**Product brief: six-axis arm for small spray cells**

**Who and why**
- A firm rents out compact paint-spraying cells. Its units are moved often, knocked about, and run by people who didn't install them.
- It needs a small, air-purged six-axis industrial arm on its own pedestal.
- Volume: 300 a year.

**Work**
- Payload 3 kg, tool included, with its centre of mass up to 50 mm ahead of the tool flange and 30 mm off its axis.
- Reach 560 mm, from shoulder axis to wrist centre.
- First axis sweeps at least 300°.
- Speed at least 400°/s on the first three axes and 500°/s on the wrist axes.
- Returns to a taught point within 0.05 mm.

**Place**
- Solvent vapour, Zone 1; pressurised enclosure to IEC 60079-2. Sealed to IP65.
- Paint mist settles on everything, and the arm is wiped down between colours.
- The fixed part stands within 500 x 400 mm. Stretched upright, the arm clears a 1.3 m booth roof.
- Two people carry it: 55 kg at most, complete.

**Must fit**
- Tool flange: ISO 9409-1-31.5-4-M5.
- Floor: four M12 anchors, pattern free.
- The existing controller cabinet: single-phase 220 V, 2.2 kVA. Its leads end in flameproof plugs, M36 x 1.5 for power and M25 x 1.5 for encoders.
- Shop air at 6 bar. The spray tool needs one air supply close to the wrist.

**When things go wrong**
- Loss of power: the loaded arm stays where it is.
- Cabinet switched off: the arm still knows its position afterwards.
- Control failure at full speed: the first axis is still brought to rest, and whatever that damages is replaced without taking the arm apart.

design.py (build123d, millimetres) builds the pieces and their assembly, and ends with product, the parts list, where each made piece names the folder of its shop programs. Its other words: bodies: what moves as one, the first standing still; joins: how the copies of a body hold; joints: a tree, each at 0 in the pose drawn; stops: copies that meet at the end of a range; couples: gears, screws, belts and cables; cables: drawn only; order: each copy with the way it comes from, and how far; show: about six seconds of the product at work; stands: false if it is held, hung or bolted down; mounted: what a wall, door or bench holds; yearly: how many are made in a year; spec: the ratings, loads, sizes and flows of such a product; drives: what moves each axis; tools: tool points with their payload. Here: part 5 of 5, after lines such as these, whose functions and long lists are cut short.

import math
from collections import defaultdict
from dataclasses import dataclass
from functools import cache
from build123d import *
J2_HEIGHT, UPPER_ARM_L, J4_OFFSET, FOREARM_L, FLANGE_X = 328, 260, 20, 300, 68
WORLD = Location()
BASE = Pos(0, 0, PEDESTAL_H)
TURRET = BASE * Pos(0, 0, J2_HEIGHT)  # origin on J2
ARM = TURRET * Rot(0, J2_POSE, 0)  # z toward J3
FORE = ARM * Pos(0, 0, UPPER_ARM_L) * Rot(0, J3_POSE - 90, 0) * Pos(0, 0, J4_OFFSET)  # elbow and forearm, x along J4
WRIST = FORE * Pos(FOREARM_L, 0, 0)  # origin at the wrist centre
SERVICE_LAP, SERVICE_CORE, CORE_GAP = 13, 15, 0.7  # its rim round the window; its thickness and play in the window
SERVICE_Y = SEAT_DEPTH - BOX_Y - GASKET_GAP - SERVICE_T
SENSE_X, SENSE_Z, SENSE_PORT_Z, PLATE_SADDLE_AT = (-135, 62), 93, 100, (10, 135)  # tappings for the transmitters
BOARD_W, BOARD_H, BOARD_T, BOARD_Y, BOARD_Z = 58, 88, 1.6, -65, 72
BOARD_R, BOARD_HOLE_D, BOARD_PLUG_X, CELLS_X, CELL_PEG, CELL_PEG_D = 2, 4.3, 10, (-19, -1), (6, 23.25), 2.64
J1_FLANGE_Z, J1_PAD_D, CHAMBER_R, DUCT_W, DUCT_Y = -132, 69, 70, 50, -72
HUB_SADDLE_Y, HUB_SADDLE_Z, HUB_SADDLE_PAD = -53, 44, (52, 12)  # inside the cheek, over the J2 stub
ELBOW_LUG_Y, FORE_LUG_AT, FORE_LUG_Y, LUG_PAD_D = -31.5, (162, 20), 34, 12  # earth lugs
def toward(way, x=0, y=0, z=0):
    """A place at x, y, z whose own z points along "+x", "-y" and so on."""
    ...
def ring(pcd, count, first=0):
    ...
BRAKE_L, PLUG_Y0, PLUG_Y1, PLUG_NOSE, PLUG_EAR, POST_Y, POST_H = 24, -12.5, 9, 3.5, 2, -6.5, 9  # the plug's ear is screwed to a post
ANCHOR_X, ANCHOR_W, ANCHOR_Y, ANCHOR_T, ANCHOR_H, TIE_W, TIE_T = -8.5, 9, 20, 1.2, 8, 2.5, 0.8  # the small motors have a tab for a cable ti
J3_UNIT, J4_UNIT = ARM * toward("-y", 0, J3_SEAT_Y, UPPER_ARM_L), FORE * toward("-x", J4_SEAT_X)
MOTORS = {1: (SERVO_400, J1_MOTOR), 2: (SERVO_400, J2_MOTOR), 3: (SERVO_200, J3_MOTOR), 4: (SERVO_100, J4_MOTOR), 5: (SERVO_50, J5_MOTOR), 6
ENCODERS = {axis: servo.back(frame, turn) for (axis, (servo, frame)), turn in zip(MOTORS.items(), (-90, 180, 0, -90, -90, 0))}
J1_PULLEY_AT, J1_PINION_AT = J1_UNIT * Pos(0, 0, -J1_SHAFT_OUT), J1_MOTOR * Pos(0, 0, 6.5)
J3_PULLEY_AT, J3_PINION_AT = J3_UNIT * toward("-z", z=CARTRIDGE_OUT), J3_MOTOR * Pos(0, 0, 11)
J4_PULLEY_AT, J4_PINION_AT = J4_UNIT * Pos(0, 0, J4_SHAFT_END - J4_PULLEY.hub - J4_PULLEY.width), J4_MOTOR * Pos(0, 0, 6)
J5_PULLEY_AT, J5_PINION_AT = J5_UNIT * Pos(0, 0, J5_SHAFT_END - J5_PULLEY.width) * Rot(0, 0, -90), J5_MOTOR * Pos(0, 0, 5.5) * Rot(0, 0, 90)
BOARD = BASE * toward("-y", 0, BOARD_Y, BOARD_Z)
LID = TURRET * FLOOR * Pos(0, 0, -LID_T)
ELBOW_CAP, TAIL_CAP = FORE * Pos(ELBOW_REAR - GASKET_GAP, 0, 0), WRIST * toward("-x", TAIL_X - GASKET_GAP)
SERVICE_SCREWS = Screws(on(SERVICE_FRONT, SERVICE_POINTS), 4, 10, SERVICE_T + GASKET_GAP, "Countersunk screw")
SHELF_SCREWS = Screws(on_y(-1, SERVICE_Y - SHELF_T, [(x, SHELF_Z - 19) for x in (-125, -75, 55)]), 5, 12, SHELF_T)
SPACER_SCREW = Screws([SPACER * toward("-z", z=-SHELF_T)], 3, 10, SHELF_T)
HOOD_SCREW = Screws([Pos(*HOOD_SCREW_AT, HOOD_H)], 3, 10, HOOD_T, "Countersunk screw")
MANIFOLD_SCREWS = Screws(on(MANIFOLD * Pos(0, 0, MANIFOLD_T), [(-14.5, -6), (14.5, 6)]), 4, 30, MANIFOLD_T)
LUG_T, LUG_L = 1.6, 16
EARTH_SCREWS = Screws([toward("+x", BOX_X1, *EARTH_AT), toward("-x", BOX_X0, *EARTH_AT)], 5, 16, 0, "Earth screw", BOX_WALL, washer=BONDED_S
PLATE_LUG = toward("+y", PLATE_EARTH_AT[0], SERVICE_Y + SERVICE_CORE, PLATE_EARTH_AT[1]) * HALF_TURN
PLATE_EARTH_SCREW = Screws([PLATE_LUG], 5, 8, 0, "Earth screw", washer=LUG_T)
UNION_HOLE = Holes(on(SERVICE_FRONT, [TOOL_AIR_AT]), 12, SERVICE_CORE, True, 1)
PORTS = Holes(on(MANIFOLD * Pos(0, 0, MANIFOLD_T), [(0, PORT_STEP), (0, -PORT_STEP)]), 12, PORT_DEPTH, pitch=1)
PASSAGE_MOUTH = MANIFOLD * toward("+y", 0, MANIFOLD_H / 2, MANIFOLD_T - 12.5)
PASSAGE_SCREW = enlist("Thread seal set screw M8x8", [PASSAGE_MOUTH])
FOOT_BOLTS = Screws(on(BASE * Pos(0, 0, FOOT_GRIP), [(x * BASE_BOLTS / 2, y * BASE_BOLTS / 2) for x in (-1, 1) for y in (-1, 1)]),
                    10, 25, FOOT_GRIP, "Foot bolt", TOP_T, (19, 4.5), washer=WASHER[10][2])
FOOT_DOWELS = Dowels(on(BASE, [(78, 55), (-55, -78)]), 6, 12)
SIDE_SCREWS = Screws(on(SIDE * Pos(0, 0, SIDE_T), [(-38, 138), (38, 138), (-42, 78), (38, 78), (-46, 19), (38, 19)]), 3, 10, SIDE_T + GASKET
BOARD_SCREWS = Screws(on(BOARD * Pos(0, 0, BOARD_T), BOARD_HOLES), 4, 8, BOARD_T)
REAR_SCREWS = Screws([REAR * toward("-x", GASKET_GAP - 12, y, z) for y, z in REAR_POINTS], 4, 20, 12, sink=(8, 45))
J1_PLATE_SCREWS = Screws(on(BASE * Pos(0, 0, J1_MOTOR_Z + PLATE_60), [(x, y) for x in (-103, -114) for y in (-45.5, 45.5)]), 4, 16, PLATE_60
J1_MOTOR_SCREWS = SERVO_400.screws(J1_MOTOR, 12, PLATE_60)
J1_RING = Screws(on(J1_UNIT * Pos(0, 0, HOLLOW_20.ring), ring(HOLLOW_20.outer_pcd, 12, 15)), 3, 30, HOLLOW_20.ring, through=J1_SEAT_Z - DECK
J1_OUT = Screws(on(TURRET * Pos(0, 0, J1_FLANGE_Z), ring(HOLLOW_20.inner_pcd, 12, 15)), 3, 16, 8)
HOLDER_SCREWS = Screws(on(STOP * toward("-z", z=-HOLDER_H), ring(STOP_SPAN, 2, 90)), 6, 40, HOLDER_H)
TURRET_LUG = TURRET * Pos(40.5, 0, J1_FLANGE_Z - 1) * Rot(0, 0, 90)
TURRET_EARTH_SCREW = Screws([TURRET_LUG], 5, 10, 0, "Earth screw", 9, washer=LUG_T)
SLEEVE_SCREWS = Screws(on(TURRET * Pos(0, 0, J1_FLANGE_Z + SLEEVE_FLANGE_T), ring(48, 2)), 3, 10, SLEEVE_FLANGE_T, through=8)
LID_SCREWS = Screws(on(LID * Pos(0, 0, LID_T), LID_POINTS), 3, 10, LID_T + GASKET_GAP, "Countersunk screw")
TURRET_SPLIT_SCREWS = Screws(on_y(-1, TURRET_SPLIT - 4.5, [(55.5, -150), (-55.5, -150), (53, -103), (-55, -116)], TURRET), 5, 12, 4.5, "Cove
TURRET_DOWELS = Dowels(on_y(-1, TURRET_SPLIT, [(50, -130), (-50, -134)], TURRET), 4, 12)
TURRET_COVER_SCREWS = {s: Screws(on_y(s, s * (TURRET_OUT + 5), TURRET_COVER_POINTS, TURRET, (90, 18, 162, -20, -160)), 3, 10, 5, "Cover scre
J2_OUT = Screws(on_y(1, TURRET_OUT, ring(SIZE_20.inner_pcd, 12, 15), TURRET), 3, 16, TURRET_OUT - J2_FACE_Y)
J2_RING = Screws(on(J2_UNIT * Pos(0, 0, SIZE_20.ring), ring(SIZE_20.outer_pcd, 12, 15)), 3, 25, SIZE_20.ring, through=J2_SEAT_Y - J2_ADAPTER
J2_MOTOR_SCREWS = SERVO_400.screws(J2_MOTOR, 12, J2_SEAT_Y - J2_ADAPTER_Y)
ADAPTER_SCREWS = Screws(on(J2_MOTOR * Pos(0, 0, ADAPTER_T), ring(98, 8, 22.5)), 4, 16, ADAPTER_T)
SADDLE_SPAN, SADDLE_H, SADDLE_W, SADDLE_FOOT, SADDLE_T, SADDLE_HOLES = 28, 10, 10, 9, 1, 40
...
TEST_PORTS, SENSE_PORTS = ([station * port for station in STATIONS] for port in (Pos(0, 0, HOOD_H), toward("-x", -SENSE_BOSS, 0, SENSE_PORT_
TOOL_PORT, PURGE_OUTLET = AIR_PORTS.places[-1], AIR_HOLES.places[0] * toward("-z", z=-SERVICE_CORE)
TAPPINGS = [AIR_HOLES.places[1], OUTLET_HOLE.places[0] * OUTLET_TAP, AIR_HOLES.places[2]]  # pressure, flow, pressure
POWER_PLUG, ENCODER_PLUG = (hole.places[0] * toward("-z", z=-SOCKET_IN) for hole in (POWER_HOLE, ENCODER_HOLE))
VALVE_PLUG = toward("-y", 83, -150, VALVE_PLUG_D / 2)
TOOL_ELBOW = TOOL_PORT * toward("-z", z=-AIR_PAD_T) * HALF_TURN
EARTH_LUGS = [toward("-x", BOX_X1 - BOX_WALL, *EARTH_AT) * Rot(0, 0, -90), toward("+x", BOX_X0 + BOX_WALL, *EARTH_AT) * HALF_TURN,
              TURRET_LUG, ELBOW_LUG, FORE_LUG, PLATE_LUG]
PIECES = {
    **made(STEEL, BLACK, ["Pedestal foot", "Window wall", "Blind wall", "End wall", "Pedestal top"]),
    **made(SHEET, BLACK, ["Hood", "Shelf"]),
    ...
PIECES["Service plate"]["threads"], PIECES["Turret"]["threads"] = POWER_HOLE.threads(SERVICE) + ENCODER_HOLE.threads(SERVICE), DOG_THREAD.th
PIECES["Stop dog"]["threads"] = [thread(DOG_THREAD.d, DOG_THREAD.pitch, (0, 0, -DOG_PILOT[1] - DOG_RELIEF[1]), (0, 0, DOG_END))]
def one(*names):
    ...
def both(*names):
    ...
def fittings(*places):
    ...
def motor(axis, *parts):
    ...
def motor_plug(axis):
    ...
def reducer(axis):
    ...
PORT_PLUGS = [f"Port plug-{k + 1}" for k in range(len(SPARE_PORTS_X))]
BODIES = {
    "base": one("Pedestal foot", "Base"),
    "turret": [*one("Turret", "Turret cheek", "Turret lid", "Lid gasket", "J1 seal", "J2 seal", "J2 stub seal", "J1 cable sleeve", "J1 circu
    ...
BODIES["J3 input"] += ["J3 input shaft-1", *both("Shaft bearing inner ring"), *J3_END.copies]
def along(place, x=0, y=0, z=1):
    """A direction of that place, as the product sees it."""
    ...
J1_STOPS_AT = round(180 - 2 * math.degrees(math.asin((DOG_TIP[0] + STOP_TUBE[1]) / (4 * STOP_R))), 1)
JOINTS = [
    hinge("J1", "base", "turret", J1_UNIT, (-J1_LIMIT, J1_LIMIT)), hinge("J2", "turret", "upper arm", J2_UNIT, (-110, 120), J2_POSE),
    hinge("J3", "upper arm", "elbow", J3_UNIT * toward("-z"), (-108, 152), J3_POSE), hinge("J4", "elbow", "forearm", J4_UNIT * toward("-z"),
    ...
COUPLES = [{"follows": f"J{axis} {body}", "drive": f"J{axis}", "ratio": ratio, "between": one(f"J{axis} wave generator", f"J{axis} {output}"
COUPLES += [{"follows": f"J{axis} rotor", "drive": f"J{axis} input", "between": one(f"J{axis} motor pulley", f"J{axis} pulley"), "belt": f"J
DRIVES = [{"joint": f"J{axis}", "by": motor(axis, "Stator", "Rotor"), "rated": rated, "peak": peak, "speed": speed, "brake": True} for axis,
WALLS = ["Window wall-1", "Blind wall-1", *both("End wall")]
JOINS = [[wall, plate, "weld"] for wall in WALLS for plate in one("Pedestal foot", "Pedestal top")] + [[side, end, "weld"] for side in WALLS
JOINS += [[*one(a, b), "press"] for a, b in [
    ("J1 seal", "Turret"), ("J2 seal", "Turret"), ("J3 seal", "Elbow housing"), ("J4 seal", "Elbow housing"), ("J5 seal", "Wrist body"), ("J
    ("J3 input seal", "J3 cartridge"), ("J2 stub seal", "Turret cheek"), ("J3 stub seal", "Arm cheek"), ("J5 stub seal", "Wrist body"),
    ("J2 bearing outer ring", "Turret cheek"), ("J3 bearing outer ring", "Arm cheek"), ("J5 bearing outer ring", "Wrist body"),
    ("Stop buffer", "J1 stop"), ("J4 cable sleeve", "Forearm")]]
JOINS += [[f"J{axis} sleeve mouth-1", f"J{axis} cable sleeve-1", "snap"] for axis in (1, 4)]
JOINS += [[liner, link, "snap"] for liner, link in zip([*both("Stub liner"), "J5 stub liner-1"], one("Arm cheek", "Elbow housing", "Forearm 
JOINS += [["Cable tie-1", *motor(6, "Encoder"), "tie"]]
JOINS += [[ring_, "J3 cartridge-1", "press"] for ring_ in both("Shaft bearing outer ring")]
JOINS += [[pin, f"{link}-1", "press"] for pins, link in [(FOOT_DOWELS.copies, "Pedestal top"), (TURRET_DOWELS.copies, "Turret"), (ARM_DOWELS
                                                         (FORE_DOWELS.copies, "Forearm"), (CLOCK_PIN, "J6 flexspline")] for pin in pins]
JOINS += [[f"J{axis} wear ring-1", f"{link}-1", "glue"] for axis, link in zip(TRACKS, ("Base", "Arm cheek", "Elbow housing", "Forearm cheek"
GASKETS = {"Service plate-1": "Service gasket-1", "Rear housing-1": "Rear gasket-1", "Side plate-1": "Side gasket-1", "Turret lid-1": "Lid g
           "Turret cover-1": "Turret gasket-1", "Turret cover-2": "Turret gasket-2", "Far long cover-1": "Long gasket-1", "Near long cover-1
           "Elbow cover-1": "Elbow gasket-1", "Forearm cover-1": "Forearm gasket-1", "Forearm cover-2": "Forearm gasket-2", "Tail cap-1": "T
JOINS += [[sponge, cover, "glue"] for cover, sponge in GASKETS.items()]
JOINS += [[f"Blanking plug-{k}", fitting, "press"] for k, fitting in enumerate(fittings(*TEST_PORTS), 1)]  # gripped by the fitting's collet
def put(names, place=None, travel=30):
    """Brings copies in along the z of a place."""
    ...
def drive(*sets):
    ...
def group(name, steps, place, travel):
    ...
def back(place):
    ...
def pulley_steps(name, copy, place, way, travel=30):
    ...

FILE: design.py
def motor_steps(axis, plate, screws, pinion_at):
    frame = MOTORS[axis][1]
    return [put(motor(axis)), put(f"{plate}-1", frame, 35), *drive(screws), *pulley_steps(f"J{axis} pinion", f"J{axis} motor pulley-1", pinion_at, frame)]


def plug_in(axis, travel=20):
    return [put(motor_plug(axis), back(ENCODERS[axis]), travel), *drive(PLUG_SCREWS[axis])]


def close(cover, place, travel, *screws):
    """A cover comes with its gasket stuck on."""
    return [*group(cover.lower(), [put(cover), put(GASKETS[cover], back(place), 15)], place, travel), *drive(*screws)]


def support(axis, way):
    """A support bearing and its seal go into their housing."""
    return [put(one(f"J{axis} bearing outer ring", f"J{axis} bearing inner ring"), way, 20), put(f"J{axis} stub seal-1", way, 15)]


def belt_step(axis):
    return {"put": [f"J{axis} belt-1"], "in_place": "wound"}  # an endless belt, slipped over the pulleys before the motor is drawn back in its slots


UP, DOWN, NEAR, FAR, BEHIND_BASE = (toward(way) for way in ("+z", "-z", "-y", "+y", "-x"))
AHEAD = FORE * toward("+x")

BASE_STEPS = [
    put("Base-1"), put("J1 wear ring-1", UP, 15), *group("stop", [put("Stop holder-1"), put("J1 stop-1", UP), put("Stop buffer-1", UP, 15)], DOWN, 190), *drive(HOLDER_SCREWS),
    *group("J1 reducer", [put(reducer(1)), *pulley_steps("J1 pulley", "J1 pulley-1", J1_PULLEY_AT, DOWN)], UP, 60), *drive(J1_RING),
    *group("J1 motor", motor_steps(1, "J1 motor plate", J1_MOTOR_SCREWS, J1_PINION_AT) + plug_in(1), BEHIND_BASE, 80), belt_step(1), *drive(J1_PLATE_SCREWS),
    put("Battery board-1", NEAR, 40), *drive(BOARD_SCREWS),
    *group("turret", [put("Turret-1"), put("J1 seal-1", DOWN, 15), put("Stop dog-1", DOWN, 60), put("J2 seal-1", NEAR, 15), put(TURRET_DOWELS.copies, NEAR, 15)], UP, 50),
    *drive(J1_OUT), {"put": ["Earth lug-3"], "path": [[0, 0, 6], [-20, 0, 0], [0, 0, 50]]}, *drive(TURRET_EARTH_SCREW), put("J1 cable sleeve-1", UP, 120), *drive(SLEEVE_SCREWS),
    put("J1 sleeve mouth-1", DOWN, 15), *close("Turret lid-1", LID, 20, LID_SCREWS)]
J2_DRIVE_STEPS = [put(motor(2)), put("J2 adapter-1", FAR, 35), *drive(J2_MOTOR_SCREWS), put("Adapter O-ring-1", FAR), put(reducer(2), FAR), *drive(J2_RING),
                  put(J2_END.copies, FAR, 25), put("Grease plug-1", FAR, 10)]
ELBOW_STEPS = [put("Elbow housing-1"), put("J3 wear ring-1", NEAR, 20), put("J3 seal-1", FAR, 15), put("J4 seal-1", AHEAD, 15), put(reducer(3), FAR), *drive(J3_OUT),
               {"put": ["Earth lug-4"], "path": [along(FORE, -25, 0, 0), along(FORE, 0, 20, -10), along(FORE, -80, 0, 0)]}, *drive(ELBOW_EARTH_SCREW), put("Stub liner-2", NEAR, 25)]
CARTRIDGE_STEPS = [put("J3 cartridge-1"), *(put([f"Shaft bearing {side} ring-{k}" for side in ("outer", "inner")], way, 15) for k, way in ((1, NEAR), (2, FAR))),
                   put("J3 input shaft-1", NEAR, 45), put("J3 input seal-1", NEAR, 15)]
ARM_CHEEK_STEPS = [put("Arm cheek-1"), put("J2 wear ring-1", NEAR, 20), put("Stub liner-1", NEAR, 25), *support(3, FAR), put("Cable saddle-2", FAR), *drive(HUB_SADDLE_SCREWS)]
ARM_STEPS = [
    put("Upper arm-1"), put(ARM_DOWELS.copies, NEAR, 15), *group("J2 drive", J2_DRIVE_STEPS, FAR, 140), *drive(ADAPTER_SCREWS),
    *group("J3 motor", motor_steps(3, "J3 motor plate", J3_MOTOR_SCREWS, J3_PINION_AT), NEAR, 140), *drive(J3_PLATE_SCREWS),
    *group("elbow", ELBOW_STEPS, NEAR, 130), *drive(J3_RING), *group("J3 cartridge", CARTRIDGE_STEPS, FAR, 40), *drive(CARTRIDGE_SCREWS),
    put(J3_END.copies, NEAR, 25), put("Grease plug-2", NEAR, 110), *pulley_steps("J3 pulley", "J3 pulley-1", J3_PULLEY_AT, FAR, 20), belt_step(3),
    *group("arm cheek", ARM_CHEEK_STEPS, NEAR, 40), *drive(*ARM_SPLIT_SCREWS), *plug_in(2, 40), *plug_in(3, 70)]
WRIST_STEPS = [
    put("Wrist body-1"), put(motor(6), back(AHEAD), 100), *drive(J6_MOTOR_SCREWS), put("J6 wave generator-1", AHEAD),
    *group("J6 reducer", [put(one("J6 flexspline", "J6 circular spline")), put(CLOCK_PIN, AHEAD, 10)], AHEAD, 30), put(J6_END.copies, AHEAD, 25),
    put("Tool flange-1", AHEAD, 15), *drive(J6_OUT), *group("seal ring", [put("Seal ring-1"), put("J6 seal-1", back(AHEAD), 15)], AHEAD, 25), *drive(J6_RING, RING_SCREWS),
    put(reducer(5), FAR, 20), *drive(J5_RING), put("J5 seal-1", FAR, 15), *support(5, NEAR),
    *plug_in(6), {"put": ["Cable tie-1"], "in_place": "tied"}, *close("Tail cap-1", TAIL_CAP, 20, TAIL_SCREWS)]
FOREARM_STEPS = [
    put("Forearm-1"), put(FORE_DOWELS.copies, NEAR, 15), put([*PORT_PLUGS, *fittings(TOOL_PORT)], FORE, 15), put("Barbed elbow-1", TOOL_ELBOW, 15),
    put("Earth lug-5", NEAR, 70), *drive(FORE_EARTH_SCREW), put("J4 cable sleeve-1", J4_UNIT, 20),
    *group("J4 reducer", [put(reducer(4)), *pulley_steps("J4 pulley", "J4 pulley-1", J4_PULLEY_AT, J4_UNIT)], J4_UNIT, 65), *drive(J4_RING), put("J4 sleeve mouth-1", J4_UNIT, 10),
    *group("wrist", WRIST_STEPS, NEAR, 90), *drive(J5_OUT), *pulley_steps("J5 pulley", "J5 pulley-1", J5_PULLEY_AT, FAR, 15),
    *group("J5 motor", motor_steps(5, "J5 motor plate", J5_MOTOR_SCREWS, J5_PINION_AT), FAR, 100), belt_step(5), *drive(J5_PLATE_SCREWS),
    *group("forearm cheek", [put("Forearm cheek-1"), put("J5 wear ring-1", FAR, 15), put("J5 stub liner-1", FAR, 20)], NEAR, 30), *drive(*FORE_SPLIT_SCREWS), *plug_in(5)]
ROBOT_STEPS = [
    *BASE_STEPS, *group("upper arm", ARM_STEPS, NEAR, 200), *drive(J2_OUT),
    *group("turret cheek", [put("Turret cheek-1"), *support(2, FAR)], NEAR, 40), *drive(TURRET_SPLIT_SCREWS),
    *group("forearm", FOREARM_STEPS, AHEAD, 60), *drive(J4_OUT),
    *group("J4 motor", motor_steps(4, "J4 motor bracket", J4_MOTOR_SCREWS, J4_PINION_AT), back(AHEAD), 100), belt_step(4), *drive(J4_BRACKET_SCREWS), *plug_in(4),
    # the harness is drawn through each joint while that is open, its crimped contacts not yet in the motors' plugs, and is clamped here
    put(one("Arm socket", "Arm plug"), NEAR), put("Purge branch-1", NEAR), *drive(CONNECTOR_SCREWS, BRANCH_SCREW),
    put(one("Cable saddle", "Large cable clip", "Small cable clip"), NEAR, 90), put("Large cable clip-2", back(AHEAD)),
    *drive(TURRET_SADDLE_SCREWS, ARM_CLIP_SCREW, ELBOW_CLIP_SCREW, FORE_CLIP_SCREW),
    *close("Elbow cover-1", back(AHEAD), 40, ELBOW_CAP_SCREWS),
    *close("Forearm cover-1", FAR, 20, *FORE_COVER_SCREWS[1]), *close("Forearm cover-2", NEAR, 20, *FORE_COVER_SCREWS[-1]),
    *close("Far long cover-1", FAR, 25, LONG_COVER_SCREWS[1]), *close("Near long cover-1", NEAR, 25, LONG_COVER_SCREWS[-1]),
    *close("Turret cover-1", FAR, 25, TURRET_COVER_SCREWS[1]), *close("Turret cover-2", NEAR, 25, TURRET_COVER_SCREWS[-1]),
    *close("Rear housing-1", BEHIND_BASE, 60, REAR_SCREWS), *close("Side plate-1", NEAR, 20, SIDE_SCREWS), put("Test plug-1", NEAR, 15)]
MANIFOLD_STEPS = [put("Manifold-1"), put(PASSAGE_SCREW, PASSAGE_MOUTH, 10), put("Manifold O-ring-1", FAR, 10), put(one("Regulator", "Purge valve"), NEAR, 25)]
SERVICE_STEPS = [
    put("Service plate-1"), put("Service gasket-1", FAR, 20), put(fittings(PURGE_OUTLET), FAR, 10), put(one("Power socket", "Encoder socket", "Outlet valve", "Tool air union"), NEAR, 30),
    *(put(fittings(place), place, 10) for place in TAPPINGS), put([*one("Power plug", "Encoder plug"), "Earth lug-6", "Cable saddle-3"], FAR), *drive(PLATE_EARTH_SCREW, PLATE_SADDLE_SCREWS)]
ORDER = [
    put("Pedestal foot-1"), put(WALLS[:2], UP), put(WALLS[2:], UP, 200), put("Pedestal top-1", UP),
    *(put(copy, place, 20) for pair in (both("Bonded seal M5"), EARTH_SCREWS.copies) for copy, place in zip(pair, EARTH_SCREWS.places)),
    *({"put": [copy], "path": [[x, 0, 0], [0, -140, 0]]} for copy, x in zip(both("Earth lug", "Earth nut"), 2 * (-55, 55))),
    put([*FOOT_DOWELS.copies, "Foot O-ring-1"], UP, 15), *group("robot", ROBOT_STEPS, UP, 30),
    *({"put": four[k::2], "path": [[0, 0, 35], [0, 80 * side, 0]]} for four in ([f"Foot washer-{n}" for n in (1, 2, 3, 4)], FOOT_BOLTS.copies) for k, side in enumerate((-1, 1))),
    *group("service plate", SERVICE_STEPS, NEAR, 60), *drive(SERVICE_SCREWS),
    *group("manifold", MANIFOLD_STEPS, NEAR, 20), *drive(MANIFOLD_SCREWS),
    *group("shelf", [put("Shelf-1"), put("Hood spacer-1", UP), *drive(SPACER_SCREW)], NEAR, 30), *drive(SHELF_SCREWS),
    put([f"Pressure transmitter-{k}" for k in (1, 2, 3)], NEAR, 70), put([f"Transmitter nut-{k}" for k in (1, 2, 3)], UP, 35), put([f"Gland-{k}" for k in (1, 2, 3)], NEAR, 15),
    put(fittings(*SENSE_PORTS), SENSE_PORTS[0], 10), put(fittings(*TEST_PORTS), UP, 10), put("Valve plug-1", NEAR),
    {"put": ["Hood-1"], "path": [[0, 0, 20], [0, -150, 0]]}, *drive(HOOD_SCREW), put([f"Blanking plug-{k}" for k in (1, 2, 3)], UP, 15)]


# ---------------------------------------------------------------- harness
X, Y, Z = Vector(1, 0, 0), Vector(0, 1, 0), Vector(0, 0, 1)
BEND_STEP, BEND_R = 25, 3.2  # degrees of a bend from one point to the next; a single line's bends, in its diameters


def rounded(*corners):
    """A course: points and headings along straights between corners (x, y, z); a fourth number is the radius of the bend there."""
    points = [Vector(corner[:3]) for corner in corners]
    ways = [(b - a).normalized() for a, b in zip(points, points[1:])]
    course = [(points[0], ways[0])]
    for at, (*_, radius), come, go in zip(points[1:], corners[1:], ways, ways[1:]):
        angle, axis = come.get_angle(go), Axis((0, 0, 0), come.cross(go))
        spoke, steps = come.cross(axis.direction) * radius, math.ceil(angle / BEND_STEP)
        centre = at - come * radius * math.tan(math.radians(angle / 2)) - spoke
        course += [(centre + spoke.rotate(axis, angle * k / steps), come.rotate(axis, angle * k / steps)) for k in range(steps + 1)]
    course.append((points[-1], ways[-1]))
    return course[:1] + [b for a, b in zip(course, course[1:]) if (b[0] - a[0]).length > 0.5]


def wound(place, curve, steps):
    """A course round the z of a place, given as radius, angle and z for t from 0 to 1; its last point is left to the course that follows."""
    at = lambda t: (place * Rot(0, 0, curve(t)[1]) * Pos(curve(t)[0], 0, curve(t)[2])).position
    return [(at(k / steps), (at(k / steps + 1e-3) - at(k / steps - 1e-3)).normalized()) for k in range(steps)]


def coil(place, radius, first, last, z0, z1):
    return wound(place, lambda t: (radius, first + (last - first) * t, z0 + (z1 - z0) * t), math.ceil((last - first) / BEND_STEP))


def spot(body, frame, at, way):
    return [body, list((frame * Pos(at)).position), along(frame, *Vector(way).normalized())]


def laid(body, frame, course, lanes, across=X, across_at_end=None):
    """The points of each line of a bundle along a course. A lane is a line's place across the bundle, and square to that; the bundle twists evenly from end to end."""
    sides, run = [], [0]
    for _, way in course:
        across = (across - way * across.dot(way)).normalized()
        sides.append(across)
    for (a, _), (b, _) in zip(course, course[1:]):
        run.append(run[-1] + (b - a).length)
    twist = across.get_signed_angle(across_at_end, course[-1][1]) / run[-1] if across_at_end else 0
    points = defaultdict(list)
    for (at, way), side, s in zip(course, sides, run):
        for line, (u, v) in lanes.items():
            off = (side * u + way.cross(side) * v).rotate(Axis((0, 0, 0), way), twist * s)
            points[line].append(spot(body, frame, at + off, way + way.cross(off) * math.radians(twist)))
    return points


def station(body, frame, at, way, lanes, across=X):
    return laid(body, frame, [(Vector(at), way.normalized())], lanes, across)


def trunk(line, *stretches):
    return [point for stretch in stretches for point in stretch[line]]


@dataclass
class Via:
    """A single line's way between two of its points: it goes on by leave, passes corners in a frame, and comes in straight for arrive."""
    leave: float
    arrive: float
    corners: tuple = ()
    frame: Location = WORLD

    def points(self, start, end, radius):
        (_, a, come), (body, b, go) = start, end
        corners = [Vector(a) + Vector(come) * self.leave, *((self.frame * Pos(c)).position for c in self.corners), Vector(b) - Vector(go) * self.arrive]
        course = rounded(a, *((*corner, radius) for corner in corners), b)
        return [spot(body, WORLD, at, way) for at, way in course[1:-1]]


def lead(d, finish, *parts):
    through = []
    for part, then in zip(parts, [*parts[1:], None]):
        through += part.points(through[-1], then, BEND_R * d) if isinstance(part, Via) else [part]
    return {"d": d, "finish": finish, "through": through}


# P is a motor's power lead, E its encoder's; "tool" and "purge" are air tubes
POWER_D, ENCODER_D, BOND_D, THIN_BOND_D, EARTH_D = {1: 4.5, 2: 4.5, 3: 4.5, 4: 3.5, 5: 3, 6: 3}, 2.8, 2.5, 2, 3
FLAT = {**{line: (u, 1.9) for line, u in {"P2": -11, "P3": -6.4, "P4": -2.3, "P5": 1, "P6": 4.1, "tool": 7.7, "purge": 11.8}.items()},
        **{line: (u, -1.9) for line, u in {"E2": -9.5, "E3": -6.4, "E4": -2.3, "E5": 1, "E6": 4.1, "bond": 7.5}.items()}}
IN_J1 = {"P2": (-5.9, -0.8), "P3": (-3.1, 5.1), "P4": (-1.3, -1.1), "P5": (1, 1.9), "P6": (2.6, -1.6), "tool": (3.7, 5.1), "purge": (6.3, 0.3),
         "E2": (-4.9, -4.9), "E3": (-2.1, -6.6), "E4": (0.5, -4.4), "E5": (3.5, -5.9), "E6": (5.8, -3.6), "bond": (0.4, 7)}
IN_PLUG = {"P4": (-6, 3), "P5": (-1.5, 3), "P6": (3, 1), "E4": (-6, -3), "E5": (-1.5, -3), "E6": (3, -3), "bond": (9, -3), "forearm bond": (7, 4)}
IN_J3 = {"P4": (-3.8, 0.7), "P5": (-1.9, 3.6), "P6": (-0.4, 0.7), "E4": (-3.3, -2.6), "E5": (-0.9, -4.1), "E6": (1, -1.9),
         "tool": (2.8, 2.3), "purge": (3.9, -1.2), "bond": (2.9, -3.6), "forearm bond": (0.6, 4.5)}
IN_J4 = {"P5": (-2.7, 2), "P6": (-0.3, -0.7), "E5": (-3.3, -1), "E6": (1.1, -3.3), "tool": (1.8, 2.2), "purge": (3.2, -1.1), "forearm bond": (-0.9, 3.8)}
IN_J5 = {"purge": (3, 0), "E6": (0, 0), "P6": (-3, 0)}

# The harness is clamped on both sides of each joint, so that no joint pulls on a plug: by saddles on the service plate, in the turret and in the hub,
# by clips in the upper arm, the elbow and the forearm, and by a tie on the J6 motor. Under each it is taped to a tight fit,
# and from clamp to clamp it runs in a greased PTFE wrap, 0.2 thick
PLATE_X, PLATE_Y, TURRET_Y, HUB_Y = PLATE_SADDLE_AT[0], SERVICE_Y + SERVICE_CORE + SADDLE_H / 2, DUCT_Y - SADDLE_H / 2, HUB_SADDLE_Y + SADDLE_H / 2
OFF_THE_PLUGS = laid("base", WORLD, rounded((PLATE_X, 18, 70), (PLATE_X, 36, 70, 18), (PLATE_X, 36, 106, 18), (PLATE_X, 0, 106)), FLAT)
SLACK = laid("base", WORLD, rounded((PLATE_X, -20, 106), (PLATE_X, PLATE_Y, 106, 18), (PLATE_X, PLATE_Y, 157, 18), (PLATE_X, PLATE_Y + 36, 157, 18),
                                    (PLATE_X, PLATE_Y + 36, 119, 20), (PLATE_X, 0, 119, 20), (PLATE_X, 0, 139)), FLAT)  # lets the plate come off
THROUGH_J1 = [station("base", BASE, (0, 0, 50), Z, IN_J1), station("turret", TURRET, (0, 0, -133), Z, IN_J1)]
OUT_OF_J1 = station("turret", TURRET, (0, -29, -112), -Y, FLAT)
UP_THE_TURRET = laid("turret", TURRET, rounded((0, -42, -112), (0, -63.5, -112, 18), (0, TURRET_Y, -89.5, 20), (0, TURRET_Y, -72)), FLAT)
# J2: a bow under the cover, with 10 of slack at its longest span; then over the encoder's cap and through the liner to the hub's saddle
J2_BOW_Y, J2_GAP_R = -89.5, 25.3
THROUGH_J2 = [station("turret", TURRET, (6, J2_BOW_Y + 4, -46), Z + X * 0.45 - Y * 0.25, FLAT), station("turret", TURRET, (12, J2_BOW_Y + 1, -23), Z - Y * 0.1, FLAT),
              laid("upper arm", ARM, rounded((0, J2_BOW_Y, J2_GAP_R - 16.5), (0, J2_BOW_Y, J2_GAP_R, 16.5), (0, HUB_Y, J2_GAP_R, 12.5), (0, HUB_Y, HUB_SADDLE_Z + SADDLE_W / 2)), FLAT)]
UP_THE_HUB = [station("upper arm", ARM, (0, HUB_Y - 1, 72), Z - Y * 0.1, FLAT), station("upper arm", ARM, (-14, -60, 108), Z - Y * 0.45 - X * 0.45, FLAT)]
INTO_SOCKET, OUT_OF_PLUG = (station("upper arm", CONNECTOR, (0, y, CONNECTOR_H / 2), Y, IN_PLUG) for y in (0, CONNECTOR_L))
# J3: two turns in the stub wind and unwind like a clock spring, between R17 and R27; 0.3 m and more from clip to clip
J3_COIL, J3_COIL_R, J3_COIL_END = toward("+y", z=-J4_OFFSET), 18, -44
J3_EXIT = (J3_COIL * Rot(0, 0, 135) * Pos(J3_COIL_R, 0, J3_COIL_END)).position
LOOP_X, LOOP_Y, LOOP_Z = (FORE.inverse() * ELBOW_CLIP * Pos(clip_loop(LARGE_CLIP))).position
THROUGH_J3 = [laid("upper arm", ARM_CLIP * Pos(clip_loop(LARGE_CLIP)), rounded((0, CLIP_W / 2, 0), (0, -CLIP_W / 2, 0)), IN_J3, -X),
              laid("elbow", FORE, coil(J3_COIL, J3_COIL_R, 240, 855, -76, J3_COIL_END) + rounded((*J3_EXIT,), (LOOP_X, -34, LOOP_Z, 16.5), (LOOP_X, LOOP_Y + 2, LOOP_Z)), IN_J3, X * 0.5 - Z, Z)]
TO_J4 = laid("elbow", FORE, rounded((LOOP_X, LOOP_Y + 2, LOOP_Z), (LOOP_X, 1.5, LOOP_Z, 17.5), (LOOP_X + 22, 1.5, LOOP_Z - 2))[1:], IN_J3, Z)
# J4: through the sleeve into a coil in the forearm that winds between R17 and R27; 0.58 m and more from clip to clip, so 200 degrees are 345 a metre at most
J4_COIL, J4_COIL_R, J4_COIL_X = toward("+x"), 21, 121
CLIP_X, CLIP_Y, CLIP_Z = (FORE.inverse() * FORE_CLIP * Pos(clip_loop(SMALL_CLIP))).position
OFF_THE_AXIS = wound(J4_COIL, lambda t: (J4_COIL_R * math.sin(math.pi / 2 * t * t), 180 * t * t - 90, J4_SLEEVE_X + (J4_COIL_X - J4_SLEEVE_X) * (1.3 * t - 0.3 * t ** 4)), 14)
THROUGH_J4 = [station("elbow", FORE, (10, 0, 0), X, IN_J4, Z),
              laid("forearm", FORE, OFF_THE_AXIS + coil(J4_COIL, J4_COIL_R, 90, 1080, J4_COIL_X, CLIP_X)
                   + rounded((CLIP_X, 0, -J4_COIL_R), (CLIP_X, CLIP_Y, -J4_COIL_R, 14.5), (CLIP_X, CLIP_Y, CLIP_Z + CLIP_W / 2)), IN_J4, Z, Y)]
# J5: along the cheek, once round the axis, through the liner and back beside the J6 motor to its tie; 0.39 m from the clip
J5_LOOP_R, J5_EYE_R, J5_TURN_R, CHEEK_Y, TIE_Y = 21.8, 12.8, 10.6, -43, ANCHOR_Y + 1.5
J5_EYE_X, J5_EYE_Z, J5_APEX_X = -8 - J5_EYE_R, 2 * J5_EYE_R - J5_LOOP_R, J5_TURN_R - 8
J5_APEX = (J5_APEX_X, CHEEK_Y + J5_TURN_R, J5_EYE_Z)
THROUGH_J5 = [laid("forearm", FORE, rounded((165, -5, 18.5), (165, CHEEK_Y, 18.5, J5_TURN_R), (248, CHEEK_Y, 18.5)), IN_J5, Z),
              laid("forearm", WRIST, rounded((-15, CHEEK_Y, J5_LOOP_R), *((J5_LOOP_R, CHEEK_Y, z, J5_LOOP_R) for z in (J5_LOOP_R, -J5_LOOP_R)),
                                             *((J5_EYE_X, CHEEK_Y, z, J5_EYE_R) for z in (-J5_LOOP_R, J5_EYE_Z)), (J5_APEX_X, CHEEK_Y, J5_EYE_Z, J5_TURN_R), J5_APEX), IN_J5, Z),
              laid("wrist", WRIST, rounded(J5_APEX, (J5_APEX_X, CHEEK_Y + 2 * J5_TURN_R, J5_EYE_Z, J5_TURN_R), (-8, CHEEK_Y + 2 * J5_TURN_R, J5_EYE_Z))[1:], IN_J5, Z),
              station("wrist", ENCODERS[6], (ANCHOR_X, TIE_Y, TIE_W / 2 - ANCHOR_H / 2), -Z, IN_J5)]
TO_THE_HUB = [SLACK, *THROUGH_J1, OUT_OF_J1, UP_THE_TURRET, *THROUGH_J2]
TO_THE_FOREARM = [*THROUGH_J3, TO_J4, *THROUGH_J4]
# from the trunk to each motor's plug
BRANCHES = {"P1": [Via(110, 32, [(-47, 60, 42), (-47, 55, 125)])], "E1": [Via(20, 22, [(-57, -15, 70)])],
            "P2": [Via(15, 14, [(-41, HUB_Y, 64), (-41, HUB_Y, 37)], ARM)], "E2": [Via(11, 14, [(-33, HUB_Y - 2, 60), (-33, HUB_Y - 2, 37)], ARM)],
            "P3": [Via(6, 9)], "E3": [Via(12, 6)], "P4": [Via(12, 9, [(-66, 3, -11)], FORE)], "E4": [Via(5, 30, [(-60, 5, 0)], FORE)],
            "P5": [Via(10, 18, [(158, 5, 8), (165, -25, -15)], FORE)], "E5": [Via(9, 14, [(161, 8, 6), (169, -22, -15)], FORE)],
            "P6": [Via(12.8, 12)], "E6": [Via(9.6, 12)]}
PINS = {"P1": 1, "P2": 3, "P3": 5, "P4": 6, "P5": 2, "P6": 7, "E1": 4, "E2": 3, "E3": 2, "E4": 5, "E5": 6, "E6": 7}


def contact(plug, k, way=1):
    """One of the eight places where a lead leaves the back of an inner plug."""
    return spot("base", plug, (*ring(16, 8)[k], PLUG_BODY - PLUG_GRIP), Z * way)


def motor_leads(axis, power):
    """The power or the encoder lead of a motor; those of J4 to J6 are parted at the arm's connector."""
    line, d, finish, plug = (f"P{axis}", POWER_D[axis], "#d9641e rubber", POWER_PLUG) if power else (f"E{axis}", ENCODER_D, "grey rubber", ENCODER_PLUG)
    x, deep = MOTORS[axis][0].exits[0 if power else 1]
    below = [contact(plug, PINS[line]), *(trunk(line, OFF_THE_PLUGS, *TO_THE_HUB) if axis > 1 else [])]
    end = [*BRANCHES[line], spot(JOINTS[5 + axis]["on"], ENCODERS[axis], (x, PLUG_Y1, -deep), -Y)]
    if axis < 4:
        return [lead(d, finish, *below, *end)]
    above = {4: THROUGH_J3, 5: TO_THE_FOREARM, 6: TO_THE_FOREARM + THROUGH_J5}[axis]
    return [lead(d, finish, *below, *trunk(line, *UP_THE_HUB, INTO_SOCKET)), lead(d, finish, *trunk(line, OUT_OF_PLUG, *above), *end)]


def at_lug(body, lug, way):
    """A lead leaves (1) or enters (-1) the barrel of an earth lug."""
    return spot(body, lug, (LUG_L, 0, 2.5), X * way)


def at_branch(x, y, way):
    return spot("upper arm", BRANCH, (x, y, BRANCH_T / 2), Y * way)


# The cabinet takes single-phase 220 V, 10 A, and holds all drivers, the purge control and the stop circuit; its leads end at the two sockets and the valve's plug.
#   Motor rail, 310 V DC through six inverters, power socket: one torsion-rated lead a motor with U, V, W, earth and the brake's pair, all thin-wall ETFE cores for 600 V.
#     J1, J2 400 W, 2.8 A (9 A at peak) and J3 200 W, 1.6 A (5 A): 0.5 mm2 cores of 1.2 mm. J4 100 W, 1.1 A: 0.2 mm2 of 0.9 mm. J5, J6 50 W, 0.7 A (2.1 A): 0.14 mm2 of 0.8 mm.
#   Brake rail, 24 V, 2 A, power socket: six outputs of 0.3 A, in the motor leads. Without current the brakes hold.
#   Encoder rail, 5 V, 1 A, encoder socket: one screened lead a motor with supply, data pair (position and temperature) and battery pair.
#   Battery rail, 3.6 V, under 1 mA: from the battery board to the encoder plug, where it is bridged to the six battery pairs.
#     The board has two holders, each behind its own diodes: the cells are changed one after the other, so the counts are kept with the cabinet off.
#   Earth: the socket's earth contact takes the motors' earth cores, and a bond of its own to pedestal, service plate, turret, upper arm, elbow and forearm.
#   Purge rail, 24 V, 0.3 A: to the valve's own plug, outside the purged room. The transmitters (4 to 20 mA) are wired on site, through their flameproof glands.
#   Transmitters 1 and 3 watch the room's pressure; 2 reads the drop over the outlet's orifice, and the purge time counts only while that shows flow.
#     The cabinet's rails stay off until the purge has ended; then the valve shuts, and the manifold's bleed (14 l/min) makes up for leaks.
#   The stop button and loss of pressure ramp the drives down within the reducers' limits (stop category 1), then open two contactors in the motor rail
#     and drop the brake rail; loss of pressure cuts the encoder rail too.
EARTH, AIR = "#9acd32 rubber", "#2a6fd0 plastic"
CABLES = [cable for axis in MOTORS for power in (True, False) for cable in motor_leads(axis, power)]

CABLES += [
    # the first three hang in loops that let the service plate come out by 100 and more
    lead(3, "red rubber", spot("base", BOARD, (BOARD_PLUG_X, -BOARD_H / 2 + 2, 5), -Y), Via(12, 30, [(35, -40, 185), (70, 10, 160), (70, 10, 100)]), contact(ENCODER_PLUG, 0, -1)),
    lead(EARTH_D, EARTH, contact(POWER_PLUG, 0), Via(10, 28, [(68, 40, 30), (90, 40, 30), (90, -34, 40)]), at_lug("base", EARTH_LUGS[0], -1)),
    lead(EARTH_D, EARTH, at_lug("base", PLATE_LUG, 1), Via(30, 19, [(-80, 60, 30), (-130, 40, 125)]), at_lug("base", EARTH_LUGS[1], -1)),
    lead(BOND_D, EARTH, at_lug("base", EARTH_LUGS[1], 1), spot("base", WORLD, (-60, 20, 135), X), *trunk("bond", *THROUGH_J1), Via(16, 18), at_lug("turret", TURRET_LUG, -1)),
    lead(BOND_D, EARTH, at_lug("turret", TURRET_LUG, 1), Via(8, 10, [(20, 24, -124), (33, -12, -124)], TURRET), *trunk("bond", UP_THE_TURRET, *THROUGH_J2, *UP_THE_HUB, INTO_SOCKET)),
    lead(THIN_BOND_D, EARTH, *trunk("bond", OUT_OF_PLUG, *THROUGH_J3, TO_J4), Via(3, 9, [(-14, 5, 18), (12, ELBOW_LUG_Y, 25)], FORE), at_lug("elbow", ELBOW_LUG, -1)),
    lead(THIN_BOND_D, EARTH, *trunk("forearm bond", OUT_OF_PLUG, *TO_THE_FOREARM), Via(6.5, 14, [(132, 26, 7)], FORE), at_lug("forearm", FORE_LUG, -1)),
    lead(4, "black rubber", spot("base", PORTS.places[1], (0, -14.5, 26), -Y), spot("base", WORLD, (-85, -135, 6), X), spot("base", WORLD, (62, -128, 6), X), spot("base", VALVE_PLUG, (0, 0, 0), Z)),
    lead(TUBE_D, AIR, spot("base", PURGE_OUTLET, (0, 0, FITTING_H), Z), Via(20, 70, [(-60, -10, 20), (22, 50, 20)]), *trunk("purge", *TO_THE_HUB, *UP_THE_HUB), at_branch(-BRANCH_PORT, 0, 1)),
    lead(TUBE_D, AIR, at_branch(BRANCH_PORT, 0, -1), Via(30, 20, [(13, -30, 126), (13, 5, 128)], ARM), *(spot("upper arm", BELT_ROOM_NOZZLE.place, (0, 0, z), Z) for z in (-20, 0))),
    lead(THIN_TUBE_D, AIR, at_branch(0, BRANCH_L, 1), *trunk("purge", *TO_THE_FOREARM, *THROUGH_J5), spot("wrist", ENCODERS[6], (ANCHOR_X + 3, TIE_Y, -ANCHOR_H / 2 - TIE_W / 2), -Z)),
    lead(TUBE_D, AIR, spot("base", UNION_HOLE.places[0], (0, 0, -UNION_IN), -Z), Via(120, 63), *trunk("tool", *TO_THE_HUB, *UP_THE_HUB), at_branch(-14, 0, 1), at_branch(-14, BRANCH_L, 1),
         *trunk("tool", *TO_THE_FOREARM), Via(8, 31), spot("forearm", TOOL_ELBOW, (ELBOW_BARB, 0, ELBOW_H), -X))]
# a sensing tube to each transmitter; the first goes back behind its stem
SENSE_WAYS = [[Via(14, 14, [(-220, -129, 100)])], [Via(16, 13)], []]
CABLES += [lead(TUBE_D, "black plastic", spot("base", port, (0, 0, FITTING_H), Z), *way, spot("base", tapping, (0, 0, FITTING_H), -Z))
           for port, way, tapping in zip(SENSE_PORTS, SENSE_WAYS, TAPPINGS)]

product = {
    "name": "Six-axis industrial robot arm, 3 kg, 560 mm, purged, on a pedestal",
    "yearly": 300,
    "pieces": PIECES,
    "bodies": BODIES,
    "joins": JOINS,
    "joints": JOINTS,
    "stops": [{"joint": "J1", "at": s * J1_STOPS_AT, "between": one("Stop dog", "Stop buffer")} for s in (-1, 1)],
    "couples": COUPLES,
    "drives": DRIVES,
    "tools": [{"on": "Tool flange-1", "at": list(FLANGE_FACE.position), "payload_kg": 3}],
    "cables": CABLES,
    "order": ORDER,
    "show": [{"move": {"J1": -60, "J2": 45, "J3": -40, "J4": 0, "J5": 60, "J6": 0}, "seconds": 1.2},
             {"move": {"J1": 60, "J4": 40, "J6": 180}, "seconds": 1.4},
             {"move": {"J2": 65, "J3": -35, "J5": -60}, "seconds": 0.8},
             {"move": {"J1": -60, "J4": -40, "J6": -180}, "seconds": 1.4},
             {"move": {"J1": 0, "J2": 0, "J3": 0, "J4": 0, "J5": 0, "J6": 0}, "seconds": 1.2}],
    "stands": False,
    "mounted": ["Pedestal foot-1"],  # by four M12 anchors
    "spec": {"grams": 48000, "volts": 220, "watts": 2200, "ip": 65, "mates": [["Tool flange-1", "PCD 31.5"]],
             "flows": [{"of": "air", "bar": 6, "bore": 2.5, "in": list((PORTS.places[0] * Pos(0, 0, REGULATOR_L - 3)).position), "out": list((PURGE_OUTLET * Pos(0, 0, FITTING_H - 3)).position)}]},
}
